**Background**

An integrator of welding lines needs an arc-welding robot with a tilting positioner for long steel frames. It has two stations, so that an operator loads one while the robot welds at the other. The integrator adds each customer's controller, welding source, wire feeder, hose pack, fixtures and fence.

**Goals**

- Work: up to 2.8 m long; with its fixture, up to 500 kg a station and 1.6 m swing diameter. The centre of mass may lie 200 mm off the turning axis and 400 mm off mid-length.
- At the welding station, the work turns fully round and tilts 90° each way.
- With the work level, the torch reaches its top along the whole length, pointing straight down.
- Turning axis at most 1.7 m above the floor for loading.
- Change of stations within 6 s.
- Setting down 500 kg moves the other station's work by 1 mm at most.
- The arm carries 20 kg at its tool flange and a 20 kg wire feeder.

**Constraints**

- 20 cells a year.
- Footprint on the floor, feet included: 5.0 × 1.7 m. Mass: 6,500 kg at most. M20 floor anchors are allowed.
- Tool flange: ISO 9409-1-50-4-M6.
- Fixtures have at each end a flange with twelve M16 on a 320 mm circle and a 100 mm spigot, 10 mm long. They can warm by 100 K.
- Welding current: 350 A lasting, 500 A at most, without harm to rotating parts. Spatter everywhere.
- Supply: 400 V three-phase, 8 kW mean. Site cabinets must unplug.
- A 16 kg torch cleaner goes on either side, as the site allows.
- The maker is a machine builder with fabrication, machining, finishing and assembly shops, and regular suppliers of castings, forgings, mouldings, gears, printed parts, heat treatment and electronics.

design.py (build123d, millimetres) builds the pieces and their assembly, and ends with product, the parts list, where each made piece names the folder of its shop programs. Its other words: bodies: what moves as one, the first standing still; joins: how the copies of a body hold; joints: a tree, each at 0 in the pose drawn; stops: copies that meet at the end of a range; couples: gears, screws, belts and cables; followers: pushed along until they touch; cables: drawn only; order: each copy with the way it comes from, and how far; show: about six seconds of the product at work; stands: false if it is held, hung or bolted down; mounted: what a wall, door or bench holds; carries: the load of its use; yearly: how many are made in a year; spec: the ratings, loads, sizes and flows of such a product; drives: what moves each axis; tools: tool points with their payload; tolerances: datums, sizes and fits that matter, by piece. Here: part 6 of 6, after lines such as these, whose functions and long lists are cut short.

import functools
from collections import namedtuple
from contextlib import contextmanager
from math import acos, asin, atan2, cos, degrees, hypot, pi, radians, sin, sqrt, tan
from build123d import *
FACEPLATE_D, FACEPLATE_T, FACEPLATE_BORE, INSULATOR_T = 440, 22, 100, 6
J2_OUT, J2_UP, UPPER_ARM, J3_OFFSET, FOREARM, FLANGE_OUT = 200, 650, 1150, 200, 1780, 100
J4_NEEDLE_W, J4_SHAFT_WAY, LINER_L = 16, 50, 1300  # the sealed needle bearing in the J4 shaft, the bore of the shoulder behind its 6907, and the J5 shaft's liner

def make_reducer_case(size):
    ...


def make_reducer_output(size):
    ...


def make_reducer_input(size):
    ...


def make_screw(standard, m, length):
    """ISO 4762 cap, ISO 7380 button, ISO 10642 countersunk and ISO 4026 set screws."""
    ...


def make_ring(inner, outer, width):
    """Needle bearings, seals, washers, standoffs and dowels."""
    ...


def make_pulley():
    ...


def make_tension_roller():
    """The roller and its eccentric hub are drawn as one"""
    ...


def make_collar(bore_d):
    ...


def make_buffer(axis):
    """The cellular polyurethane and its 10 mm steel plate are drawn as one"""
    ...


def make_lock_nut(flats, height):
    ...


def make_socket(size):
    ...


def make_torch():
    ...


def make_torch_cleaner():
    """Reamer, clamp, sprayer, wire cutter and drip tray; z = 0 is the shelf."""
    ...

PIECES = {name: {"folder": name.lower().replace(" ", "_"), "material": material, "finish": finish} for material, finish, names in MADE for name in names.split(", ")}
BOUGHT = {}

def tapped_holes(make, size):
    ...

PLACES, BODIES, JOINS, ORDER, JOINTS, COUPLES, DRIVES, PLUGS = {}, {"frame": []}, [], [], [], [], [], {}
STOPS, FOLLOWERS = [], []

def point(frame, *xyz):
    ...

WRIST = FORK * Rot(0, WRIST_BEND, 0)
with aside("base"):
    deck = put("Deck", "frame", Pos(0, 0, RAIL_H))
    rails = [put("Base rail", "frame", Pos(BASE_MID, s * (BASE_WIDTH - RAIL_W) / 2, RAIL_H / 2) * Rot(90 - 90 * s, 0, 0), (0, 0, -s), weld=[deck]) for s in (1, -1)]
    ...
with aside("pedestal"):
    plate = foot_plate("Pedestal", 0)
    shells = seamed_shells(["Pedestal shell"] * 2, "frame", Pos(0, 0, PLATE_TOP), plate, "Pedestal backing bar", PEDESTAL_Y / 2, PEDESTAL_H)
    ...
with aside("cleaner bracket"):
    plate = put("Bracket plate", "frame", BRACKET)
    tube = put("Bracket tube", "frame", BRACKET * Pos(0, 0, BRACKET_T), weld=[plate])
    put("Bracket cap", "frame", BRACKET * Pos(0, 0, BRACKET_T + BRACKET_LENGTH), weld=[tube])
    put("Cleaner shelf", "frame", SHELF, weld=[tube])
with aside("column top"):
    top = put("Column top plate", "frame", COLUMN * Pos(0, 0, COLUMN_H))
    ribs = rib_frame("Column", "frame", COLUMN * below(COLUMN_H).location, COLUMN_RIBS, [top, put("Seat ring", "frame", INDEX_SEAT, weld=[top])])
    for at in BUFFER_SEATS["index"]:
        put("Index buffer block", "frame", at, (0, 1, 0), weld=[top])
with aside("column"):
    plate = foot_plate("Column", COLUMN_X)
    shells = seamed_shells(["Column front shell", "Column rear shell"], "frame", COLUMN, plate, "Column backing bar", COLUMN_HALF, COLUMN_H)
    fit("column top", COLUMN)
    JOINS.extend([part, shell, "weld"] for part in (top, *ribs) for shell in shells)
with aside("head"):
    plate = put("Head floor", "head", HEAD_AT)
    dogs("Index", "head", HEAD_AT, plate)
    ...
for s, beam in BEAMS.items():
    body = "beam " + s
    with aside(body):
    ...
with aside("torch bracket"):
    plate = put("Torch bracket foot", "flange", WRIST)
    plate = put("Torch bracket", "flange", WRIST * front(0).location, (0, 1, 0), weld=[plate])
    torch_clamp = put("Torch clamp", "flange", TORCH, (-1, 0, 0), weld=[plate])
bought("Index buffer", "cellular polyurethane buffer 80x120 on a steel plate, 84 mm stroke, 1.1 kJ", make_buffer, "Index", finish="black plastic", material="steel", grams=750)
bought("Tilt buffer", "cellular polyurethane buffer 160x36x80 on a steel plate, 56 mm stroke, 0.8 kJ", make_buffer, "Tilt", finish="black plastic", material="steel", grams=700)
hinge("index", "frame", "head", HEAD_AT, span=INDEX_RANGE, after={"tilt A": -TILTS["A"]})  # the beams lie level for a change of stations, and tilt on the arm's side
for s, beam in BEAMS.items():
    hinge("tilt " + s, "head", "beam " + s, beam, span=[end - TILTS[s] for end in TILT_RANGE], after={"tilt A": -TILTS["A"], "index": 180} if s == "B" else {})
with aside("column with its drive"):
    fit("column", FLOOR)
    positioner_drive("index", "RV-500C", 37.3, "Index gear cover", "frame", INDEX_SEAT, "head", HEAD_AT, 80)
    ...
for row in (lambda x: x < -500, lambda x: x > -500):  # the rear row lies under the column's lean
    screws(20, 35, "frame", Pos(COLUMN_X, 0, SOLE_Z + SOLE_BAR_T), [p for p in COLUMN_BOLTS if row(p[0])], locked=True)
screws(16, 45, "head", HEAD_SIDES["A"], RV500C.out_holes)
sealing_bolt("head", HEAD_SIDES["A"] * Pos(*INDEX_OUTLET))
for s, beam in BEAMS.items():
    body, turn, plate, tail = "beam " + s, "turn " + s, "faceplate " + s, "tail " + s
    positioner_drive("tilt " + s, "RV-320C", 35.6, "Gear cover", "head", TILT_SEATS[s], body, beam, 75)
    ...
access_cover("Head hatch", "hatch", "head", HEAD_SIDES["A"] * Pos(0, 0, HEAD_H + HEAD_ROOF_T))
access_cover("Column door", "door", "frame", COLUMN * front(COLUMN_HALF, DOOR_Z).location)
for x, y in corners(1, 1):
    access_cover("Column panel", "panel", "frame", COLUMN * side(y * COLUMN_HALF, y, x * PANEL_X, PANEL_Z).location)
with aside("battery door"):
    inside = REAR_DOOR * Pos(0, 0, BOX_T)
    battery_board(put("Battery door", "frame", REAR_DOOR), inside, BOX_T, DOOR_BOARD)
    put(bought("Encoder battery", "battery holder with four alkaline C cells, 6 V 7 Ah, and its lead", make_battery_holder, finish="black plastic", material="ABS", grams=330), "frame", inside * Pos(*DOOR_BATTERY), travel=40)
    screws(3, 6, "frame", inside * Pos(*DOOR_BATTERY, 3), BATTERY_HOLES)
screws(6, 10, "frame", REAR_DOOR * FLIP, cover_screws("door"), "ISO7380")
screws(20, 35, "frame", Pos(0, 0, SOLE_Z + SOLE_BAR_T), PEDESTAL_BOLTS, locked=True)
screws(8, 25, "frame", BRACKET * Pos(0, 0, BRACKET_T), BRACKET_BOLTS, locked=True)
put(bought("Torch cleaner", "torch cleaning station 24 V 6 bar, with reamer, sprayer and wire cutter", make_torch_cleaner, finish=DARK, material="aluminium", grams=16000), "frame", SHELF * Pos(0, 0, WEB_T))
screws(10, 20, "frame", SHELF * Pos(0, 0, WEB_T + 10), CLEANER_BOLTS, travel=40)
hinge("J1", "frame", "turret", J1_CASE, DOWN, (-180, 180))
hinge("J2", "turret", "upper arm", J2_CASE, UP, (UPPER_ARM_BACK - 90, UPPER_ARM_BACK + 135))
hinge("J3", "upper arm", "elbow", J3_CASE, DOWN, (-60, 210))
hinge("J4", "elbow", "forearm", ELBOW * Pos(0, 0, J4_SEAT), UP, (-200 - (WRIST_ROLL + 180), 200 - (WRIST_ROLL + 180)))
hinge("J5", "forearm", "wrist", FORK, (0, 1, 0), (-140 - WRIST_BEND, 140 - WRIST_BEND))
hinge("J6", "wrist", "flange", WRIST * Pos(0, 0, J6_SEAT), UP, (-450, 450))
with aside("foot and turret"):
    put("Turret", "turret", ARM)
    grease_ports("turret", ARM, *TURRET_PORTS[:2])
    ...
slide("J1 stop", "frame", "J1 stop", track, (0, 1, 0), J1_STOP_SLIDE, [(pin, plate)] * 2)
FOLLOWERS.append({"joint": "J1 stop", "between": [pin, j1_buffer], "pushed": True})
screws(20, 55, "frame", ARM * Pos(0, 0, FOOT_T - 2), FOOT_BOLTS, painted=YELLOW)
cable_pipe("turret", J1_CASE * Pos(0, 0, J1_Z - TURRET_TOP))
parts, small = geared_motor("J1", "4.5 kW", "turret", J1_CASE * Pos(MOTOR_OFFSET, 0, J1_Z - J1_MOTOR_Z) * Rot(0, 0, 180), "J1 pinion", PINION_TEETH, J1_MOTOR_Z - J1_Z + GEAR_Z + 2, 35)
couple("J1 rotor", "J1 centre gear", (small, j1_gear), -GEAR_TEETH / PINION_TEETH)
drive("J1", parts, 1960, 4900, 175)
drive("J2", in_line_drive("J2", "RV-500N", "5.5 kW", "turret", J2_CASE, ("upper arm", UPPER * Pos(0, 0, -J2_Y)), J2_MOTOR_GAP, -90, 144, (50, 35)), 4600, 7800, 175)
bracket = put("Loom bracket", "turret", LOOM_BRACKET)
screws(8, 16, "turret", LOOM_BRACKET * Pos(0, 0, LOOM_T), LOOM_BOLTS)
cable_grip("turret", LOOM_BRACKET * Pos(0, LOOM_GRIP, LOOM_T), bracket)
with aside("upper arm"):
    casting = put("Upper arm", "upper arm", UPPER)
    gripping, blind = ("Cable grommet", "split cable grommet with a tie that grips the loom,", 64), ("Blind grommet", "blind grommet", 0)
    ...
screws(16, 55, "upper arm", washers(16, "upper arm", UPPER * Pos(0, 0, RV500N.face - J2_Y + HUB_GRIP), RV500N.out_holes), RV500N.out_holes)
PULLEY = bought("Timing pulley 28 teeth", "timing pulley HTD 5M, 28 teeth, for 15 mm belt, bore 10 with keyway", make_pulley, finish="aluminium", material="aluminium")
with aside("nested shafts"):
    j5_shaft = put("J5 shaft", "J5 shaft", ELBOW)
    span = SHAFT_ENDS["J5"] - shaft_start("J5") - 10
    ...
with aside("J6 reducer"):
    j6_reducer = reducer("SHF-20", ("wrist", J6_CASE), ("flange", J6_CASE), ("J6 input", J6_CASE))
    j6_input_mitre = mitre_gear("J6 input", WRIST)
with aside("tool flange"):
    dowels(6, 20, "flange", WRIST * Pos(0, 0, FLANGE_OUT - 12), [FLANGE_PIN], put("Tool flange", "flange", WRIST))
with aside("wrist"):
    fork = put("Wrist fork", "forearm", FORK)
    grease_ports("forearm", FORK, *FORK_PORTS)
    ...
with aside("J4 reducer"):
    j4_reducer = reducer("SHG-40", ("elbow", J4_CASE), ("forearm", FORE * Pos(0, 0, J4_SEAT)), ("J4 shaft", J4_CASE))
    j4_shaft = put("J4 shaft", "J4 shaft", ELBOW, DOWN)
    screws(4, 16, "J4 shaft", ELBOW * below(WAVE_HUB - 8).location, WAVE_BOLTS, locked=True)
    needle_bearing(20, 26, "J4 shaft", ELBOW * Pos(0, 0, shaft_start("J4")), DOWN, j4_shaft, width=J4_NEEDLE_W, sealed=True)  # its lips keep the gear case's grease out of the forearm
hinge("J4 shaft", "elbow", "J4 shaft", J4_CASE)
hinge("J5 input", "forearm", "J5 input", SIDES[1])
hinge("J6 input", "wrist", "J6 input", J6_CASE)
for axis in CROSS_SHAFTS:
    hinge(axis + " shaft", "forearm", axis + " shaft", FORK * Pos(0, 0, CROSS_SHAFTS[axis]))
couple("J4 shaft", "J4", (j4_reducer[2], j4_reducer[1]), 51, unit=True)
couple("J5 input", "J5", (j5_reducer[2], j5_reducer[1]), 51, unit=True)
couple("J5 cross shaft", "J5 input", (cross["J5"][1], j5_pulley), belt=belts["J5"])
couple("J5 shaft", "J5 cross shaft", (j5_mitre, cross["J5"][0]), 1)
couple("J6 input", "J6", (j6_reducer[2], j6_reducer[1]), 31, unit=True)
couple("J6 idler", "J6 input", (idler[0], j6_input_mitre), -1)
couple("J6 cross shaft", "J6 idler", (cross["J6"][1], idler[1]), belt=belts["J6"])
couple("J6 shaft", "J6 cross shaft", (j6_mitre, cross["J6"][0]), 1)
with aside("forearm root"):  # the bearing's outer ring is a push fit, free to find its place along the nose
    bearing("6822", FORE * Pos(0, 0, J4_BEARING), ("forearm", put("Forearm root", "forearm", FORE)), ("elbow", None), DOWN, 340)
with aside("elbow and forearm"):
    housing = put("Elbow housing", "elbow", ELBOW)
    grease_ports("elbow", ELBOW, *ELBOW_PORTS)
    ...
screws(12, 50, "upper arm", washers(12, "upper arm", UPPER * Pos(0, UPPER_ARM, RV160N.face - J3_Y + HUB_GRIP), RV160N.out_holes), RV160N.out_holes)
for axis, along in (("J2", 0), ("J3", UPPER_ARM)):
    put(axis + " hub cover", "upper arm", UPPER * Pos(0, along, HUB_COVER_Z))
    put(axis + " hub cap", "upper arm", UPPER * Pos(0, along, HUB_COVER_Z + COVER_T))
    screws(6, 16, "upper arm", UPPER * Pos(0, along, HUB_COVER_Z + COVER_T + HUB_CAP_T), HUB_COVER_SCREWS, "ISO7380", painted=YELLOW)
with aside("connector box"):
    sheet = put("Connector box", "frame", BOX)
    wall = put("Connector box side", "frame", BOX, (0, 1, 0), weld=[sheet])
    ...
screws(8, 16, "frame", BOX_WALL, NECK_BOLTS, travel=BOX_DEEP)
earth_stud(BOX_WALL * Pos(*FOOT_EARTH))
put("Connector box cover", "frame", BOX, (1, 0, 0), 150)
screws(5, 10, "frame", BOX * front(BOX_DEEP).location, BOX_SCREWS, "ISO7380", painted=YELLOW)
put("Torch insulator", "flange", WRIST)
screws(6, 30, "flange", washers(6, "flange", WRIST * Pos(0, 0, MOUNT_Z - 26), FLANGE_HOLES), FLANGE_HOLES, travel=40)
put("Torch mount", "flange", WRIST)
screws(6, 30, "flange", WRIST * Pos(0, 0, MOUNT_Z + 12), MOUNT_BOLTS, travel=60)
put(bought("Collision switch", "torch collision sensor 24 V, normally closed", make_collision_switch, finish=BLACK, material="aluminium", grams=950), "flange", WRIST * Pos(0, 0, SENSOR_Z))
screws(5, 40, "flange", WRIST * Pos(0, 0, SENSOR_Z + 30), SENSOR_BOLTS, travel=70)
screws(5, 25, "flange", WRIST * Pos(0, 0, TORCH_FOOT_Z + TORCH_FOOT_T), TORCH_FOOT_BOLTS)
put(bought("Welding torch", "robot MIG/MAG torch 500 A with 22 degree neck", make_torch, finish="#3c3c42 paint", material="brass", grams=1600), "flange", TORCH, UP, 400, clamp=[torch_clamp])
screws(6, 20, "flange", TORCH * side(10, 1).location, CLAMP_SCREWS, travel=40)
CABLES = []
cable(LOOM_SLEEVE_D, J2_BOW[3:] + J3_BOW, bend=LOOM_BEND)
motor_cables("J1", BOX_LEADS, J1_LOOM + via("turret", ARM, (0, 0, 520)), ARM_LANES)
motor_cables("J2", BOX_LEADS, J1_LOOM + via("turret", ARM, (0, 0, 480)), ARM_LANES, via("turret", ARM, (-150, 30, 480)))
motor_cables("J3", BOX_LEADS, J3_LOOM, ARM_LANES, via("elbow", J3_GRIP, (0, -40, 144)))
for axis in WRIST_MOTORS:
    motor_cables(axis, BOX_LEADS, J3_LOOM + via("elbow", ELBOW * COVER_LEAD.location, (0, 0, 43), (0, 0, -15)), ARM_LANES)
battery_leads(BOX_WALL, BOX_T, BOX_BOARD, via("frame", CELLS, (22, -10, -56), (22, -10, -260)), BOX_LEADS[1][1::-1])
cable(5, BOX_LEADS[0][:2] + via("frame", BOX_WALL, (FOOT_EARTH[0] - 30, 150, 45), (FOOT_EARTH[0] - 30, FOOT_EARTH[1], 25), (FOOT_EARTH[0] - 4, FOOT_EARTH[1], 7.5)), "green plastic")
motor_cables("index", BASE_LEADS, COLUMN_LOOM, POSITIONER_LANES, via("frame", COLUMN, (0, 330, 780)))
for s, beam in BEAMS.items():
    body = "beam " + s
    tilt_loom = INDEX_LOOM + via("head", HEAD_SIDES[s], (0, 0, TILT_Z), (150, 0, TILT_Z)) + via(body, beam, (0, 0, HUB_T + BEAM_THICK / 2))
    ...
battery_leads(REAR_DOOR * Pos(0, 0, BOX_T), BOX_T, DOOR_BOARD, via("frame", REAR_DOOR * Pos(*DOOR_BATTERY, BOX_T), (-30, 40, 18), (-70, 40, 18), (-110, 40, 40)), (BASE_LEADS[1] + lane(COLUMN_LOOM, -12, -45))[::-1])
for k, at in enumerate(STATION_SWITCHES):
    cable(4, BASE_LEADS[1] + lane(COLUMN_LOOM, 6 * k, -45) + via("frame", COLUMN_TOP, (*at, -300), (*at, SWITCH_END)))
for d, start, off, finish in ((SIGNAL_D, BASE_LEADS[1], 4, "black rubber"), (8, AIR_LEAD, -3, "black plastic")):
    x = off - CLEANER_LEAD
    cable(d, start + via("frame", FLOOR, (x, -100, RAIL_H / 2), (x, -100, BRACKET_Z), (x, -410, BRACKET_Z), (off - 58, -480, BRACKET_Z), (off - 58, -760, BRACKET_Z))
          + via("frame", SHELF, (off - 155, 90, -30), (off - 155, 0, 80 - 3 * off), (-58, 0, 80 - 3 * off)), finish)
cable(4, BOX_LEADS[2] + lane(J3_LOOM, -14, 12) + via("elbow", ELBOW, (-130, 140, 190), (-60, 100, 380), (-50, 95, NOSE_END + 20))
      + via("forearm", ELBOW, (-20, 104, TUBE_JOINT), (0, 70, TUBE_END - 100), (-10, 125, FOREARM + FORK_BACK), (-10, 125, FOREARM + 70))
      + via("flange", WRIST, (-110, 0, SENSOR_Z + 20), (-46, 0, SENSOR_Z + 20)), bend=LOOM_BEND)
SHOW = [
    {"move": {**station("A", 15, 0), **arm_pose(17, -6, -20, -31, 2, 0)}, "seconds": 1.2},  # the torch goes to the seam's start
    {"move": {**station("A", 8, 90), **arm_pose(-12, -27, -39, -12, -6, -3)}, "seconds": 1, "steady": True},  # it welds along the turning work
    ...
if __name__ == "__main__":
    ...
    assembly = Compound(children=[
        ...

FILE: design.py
        *[at * make_reducer_case("SHG-25") for at in PLACES["SHG-25 reducer case"]],  # SHG-25 reducer case
        *[at * make_reducer_input("SHG-25") for at in PLACES["SHG-25 reducer input"]],  # SHG-25 reducer input
        *[at * make_reducer_output("SHG-25") for at in PLACES["SHG-25 reducer output"]],  # SHG-25 reducer output
        *[at * make_reducer_case("SHG-40") for at in PLACES["SHG-40 reducer case"]],  # SHG-40 reducer case
        *[at * make_reducer_input("SHG-40") for at in PLACES["SHG-40 reducer input"]],  # SHG-40 reducer input
        *[at * make_reducer_output("SHG-40") for at in PLACES["SHG-40 reducer output"]],  # SHG-40 reducer output
        *[at * make_screw("ISO4762", 8, 10) for at in PLACES["Sealing bolt M8x10 with thread sealant"]],  # Sealing bolt M8x10 with thread sealant
        *[at * make_ring(0, 26, 4) for at in PLACES["Sealing cap 26x4"]],  # Sealing cap 26x4
        *[at * make_screw("ISO4026", 12, 30) for at in PLACES["Set screw M12x30"]],  # Set screw M12x30
        *[at * make_screw("ISO4026", 5, 10) for at in PLACES["Set screw M5x10 with thread lock"]],  # Set screw M5x10 with thread lock
        *[at * make_screw("ISO4026", 5, 5) for at in PLACES["Set screw M5x5 with thread lock"]],  # Set screw M5x5 with thread lock
        *[at * make_screw("ISO4026", 6, 6) for at in PLACES["Set screw M6x6 with thread lock"]],  # Set screw M6x6 with thread lock
        *[at * make_screw("ISO4026", 6, 8) for at in PLACES["Set screw M6x8 with thread lock"]],  # Set screw M6x8 with thread lock
        *[at * make_collar(20) for at in PLACES["Shaft collar 20"]],  # Shaft collar 20
        *[at * make_ring(10.2, 12, LINER_L) for at in PLACES["Shaft liner"]],  # Shaft liner
        *[at * make_ring(11.8, 22, 7) for at in PLACES["Shaft seal 12x22x7"]],  # Shaft seal 12x22x7
        *[at * make_ring(79.8, 100, 10) for at in PLACES["Shaft seal 80x100x10"]],  # Shaft seal 80x100x10
        *[at * make_ring(10.1, 14, 2) for at in PLACES["Spacer ring 10x14x2"]],  # Spacer ring 10x14x2
        *[at * make_ring(10.1, 14, 3) for at in PLACES["Spacer ring 10x14x3"]],  # Spacer ring 10x14x3
        *[at * make_ring(10.1, 14, 57) for at in PLACES["Spacer ring 10x14x57"]],  # Spacer ring 10x14x57
        *[at * make_ring(20.1, 28, 3) for at in PLACES["Spacer ring 20x28x3"]],  # Spacer ring 20x28x3
        *[at * make_ring(3, 4.2, 12) for at in PLACES["Standoff M3x12"]],  # Standoff M3x12
        *[at * make_ring(0, 12, 50) for at in PLACES["Station switch"]],  # Station switch
        *[at * make_ring(39, 60, 38) for at in PLACES["Stop buffer"]],  # Stop buffer
        *[at * make_lock_nut(17, 4) for at in PLACES["Switch lock nut"]],  # Switch lock nut
        *[at * make_tension_roller() for at in PLACES["Tension roller"]],  # Tension roller
        *[at * make_ring(10.1, 18, 2.9) for at in PLACES["Thrust washer"]],  # Thrust washer
        *[at * make_buffer("Tilt") for at in PLACES["Tilt buffer"]],  # Tilt buffer
        *[at * make_pulley() for at in PLACES["Timing pulley 28 teeth"]],  # Timing pulley 28 teeth
        *[at * make_torch_cleaner() for at in PLACES["Torch cleaner"]],  # Torch cleaner
        *[at * make_socket("24B") for at in PLACES["Turn power socket"]],  # Turn power socket
        *[at * make_ring(13, 24, 2.5) for at in PLACES["Washer M12"]],  # Washer M12
        *[at * make_ring(17, 30, 3) for at in PLACES["Washer M16"]],  # Washer M16
        *[at * make_ring(6.4, 12, 1.6) for at in PLACES["Washer M6"]],  # Washer M6
        *[at * make_socket("small") for at in PLACES["Welding return socket"]],  # Welding return socket
        *[at * make_torch() for at in PLACES["Welding torch"]],  # Welding torch
    ])

    for name, (make, size) in BOUGHT.items():
        if threads := tapped_holes(make, size):
            PIECES[name]["threads"] = threads

product = {
    "name": "Arc welding robot cell: six-axis robot arm with a two-station tilting positioner",
    "yearly": 20,
    "pieces": PIECES,
    "bodies": BODIES,
    "joins": JOINS,
    "joints": JOINTS,
    "stops": STOPS,
    "couples": COUPLES,
    "followers": FOLLOWERS,
    "drives": DRIVES,
    "tools": [{"on": "Tool flange-1", "at": point(WRIST, 0, 0, FLANGE_OUT), "payload_kg": 20},
              *({"on": f"Faceplate-{k}", "at": point(at, 0, 0, FACEPLATE_T), "payload_kg": 250} for k, at in enumerate(PLACES["Faceplate"], 1))],  # each station's 500 kg hangs on two plates
    # Supply, from the cabinets, which are left out with the feeder and the torch's hose pack:
    #   400 V three-phase, 63 A: one servo amplifier channel for each motor, behind two contactors. The stop circuit has the drives brake, and then opens these;
    #     without power, relays short the motors through braking resistors and the brakes fall in
    #   24 V, 16 A: one output for each brake, on the screened pair of its motor's power cable; the cleaner's valves and switches; the collision switch and the two station switches, each on a safety input
    #   5 V, 0.3 A for each encoder, in its serial cable, with 6 V from the battery board while the cell is off
    #   welding return, 350 A lasting and 500 A at most: 70 mm2 from the base's third socket to each station's brush
    #   6 bar air: from the base's union to the cleaner
    #   protective earth: a core in each motor's cable, a stud on the arm's foot and a stud on the base
    # Peak currents, at 80% for the gearing: 7800 N m asks up to 47 A of a 4.5 or 5.5 kW motor (1.47 N m/A), and 3600 N m 22 A of a 2.5 or 3 kW motor (1.65 N m/A).
    # Each channel's current limit is set to its drive's peak.
    # In the 24B power sockets these have 70 A and 40 A contacts; the 750 W motors and the brakes have 10 A contacts; earths and screens go to the frame.
    # Arm, from the connector box's power and encoder sockets:
    #   J1, J2: 56 A peak, 4G6 + (2 x 1) mm2; J3: 28 A peak, 4G2.5 + (2 x 1) mm2; J4, J5, J6: 6 A peak, 4G0.5 + (2 x 0.34) mm2
    # Positioner, from the base's two power sockets and its signal socket:
    #   index, tilt A, tilt B: 56 A peak, 4G6 + (2 x 1) mm2; turn A, turn B: 28 A peak, 4G2.5 + (2 x 1) mm2
    #   the index slows over the last 115 degrees of its swing, within which its brake alone stops it; the stop circuit watches that ramp on two channels, and drops the brake if it is overrun
    # The collision switch's lead runs from the box's second signal socket along the forearm; it opens the stop circuit.
    # Welding current, wire and gas reach the torch's rear end through the hose pack, which is left out
    "cables": CABLES,
    "tolerances": {"together": [["Wrist fork", "Forearm tube"]]},
    "order": ORDER,
    "show": SHOW,
    "carries": [{"on": [f"Faceplate-{k}", f"Faceplate-{k + 1}"], "newtons": 5000} for k in (1, 3)] + [{"on": ["Tool flange-1"], "newtons": 200}],  # 500 kg a station
    "stands": False,
    "mounted": SHOES,  # by M20 floor anchors; fence, gates and light curtain belong to the site
    "spec": {"grams": 5400000, "volts": 400, "watts": 8000, "mates": [["Tool flange-1", "PCD 50"], ["Faceplate-1", "PCD 320"]]},
}
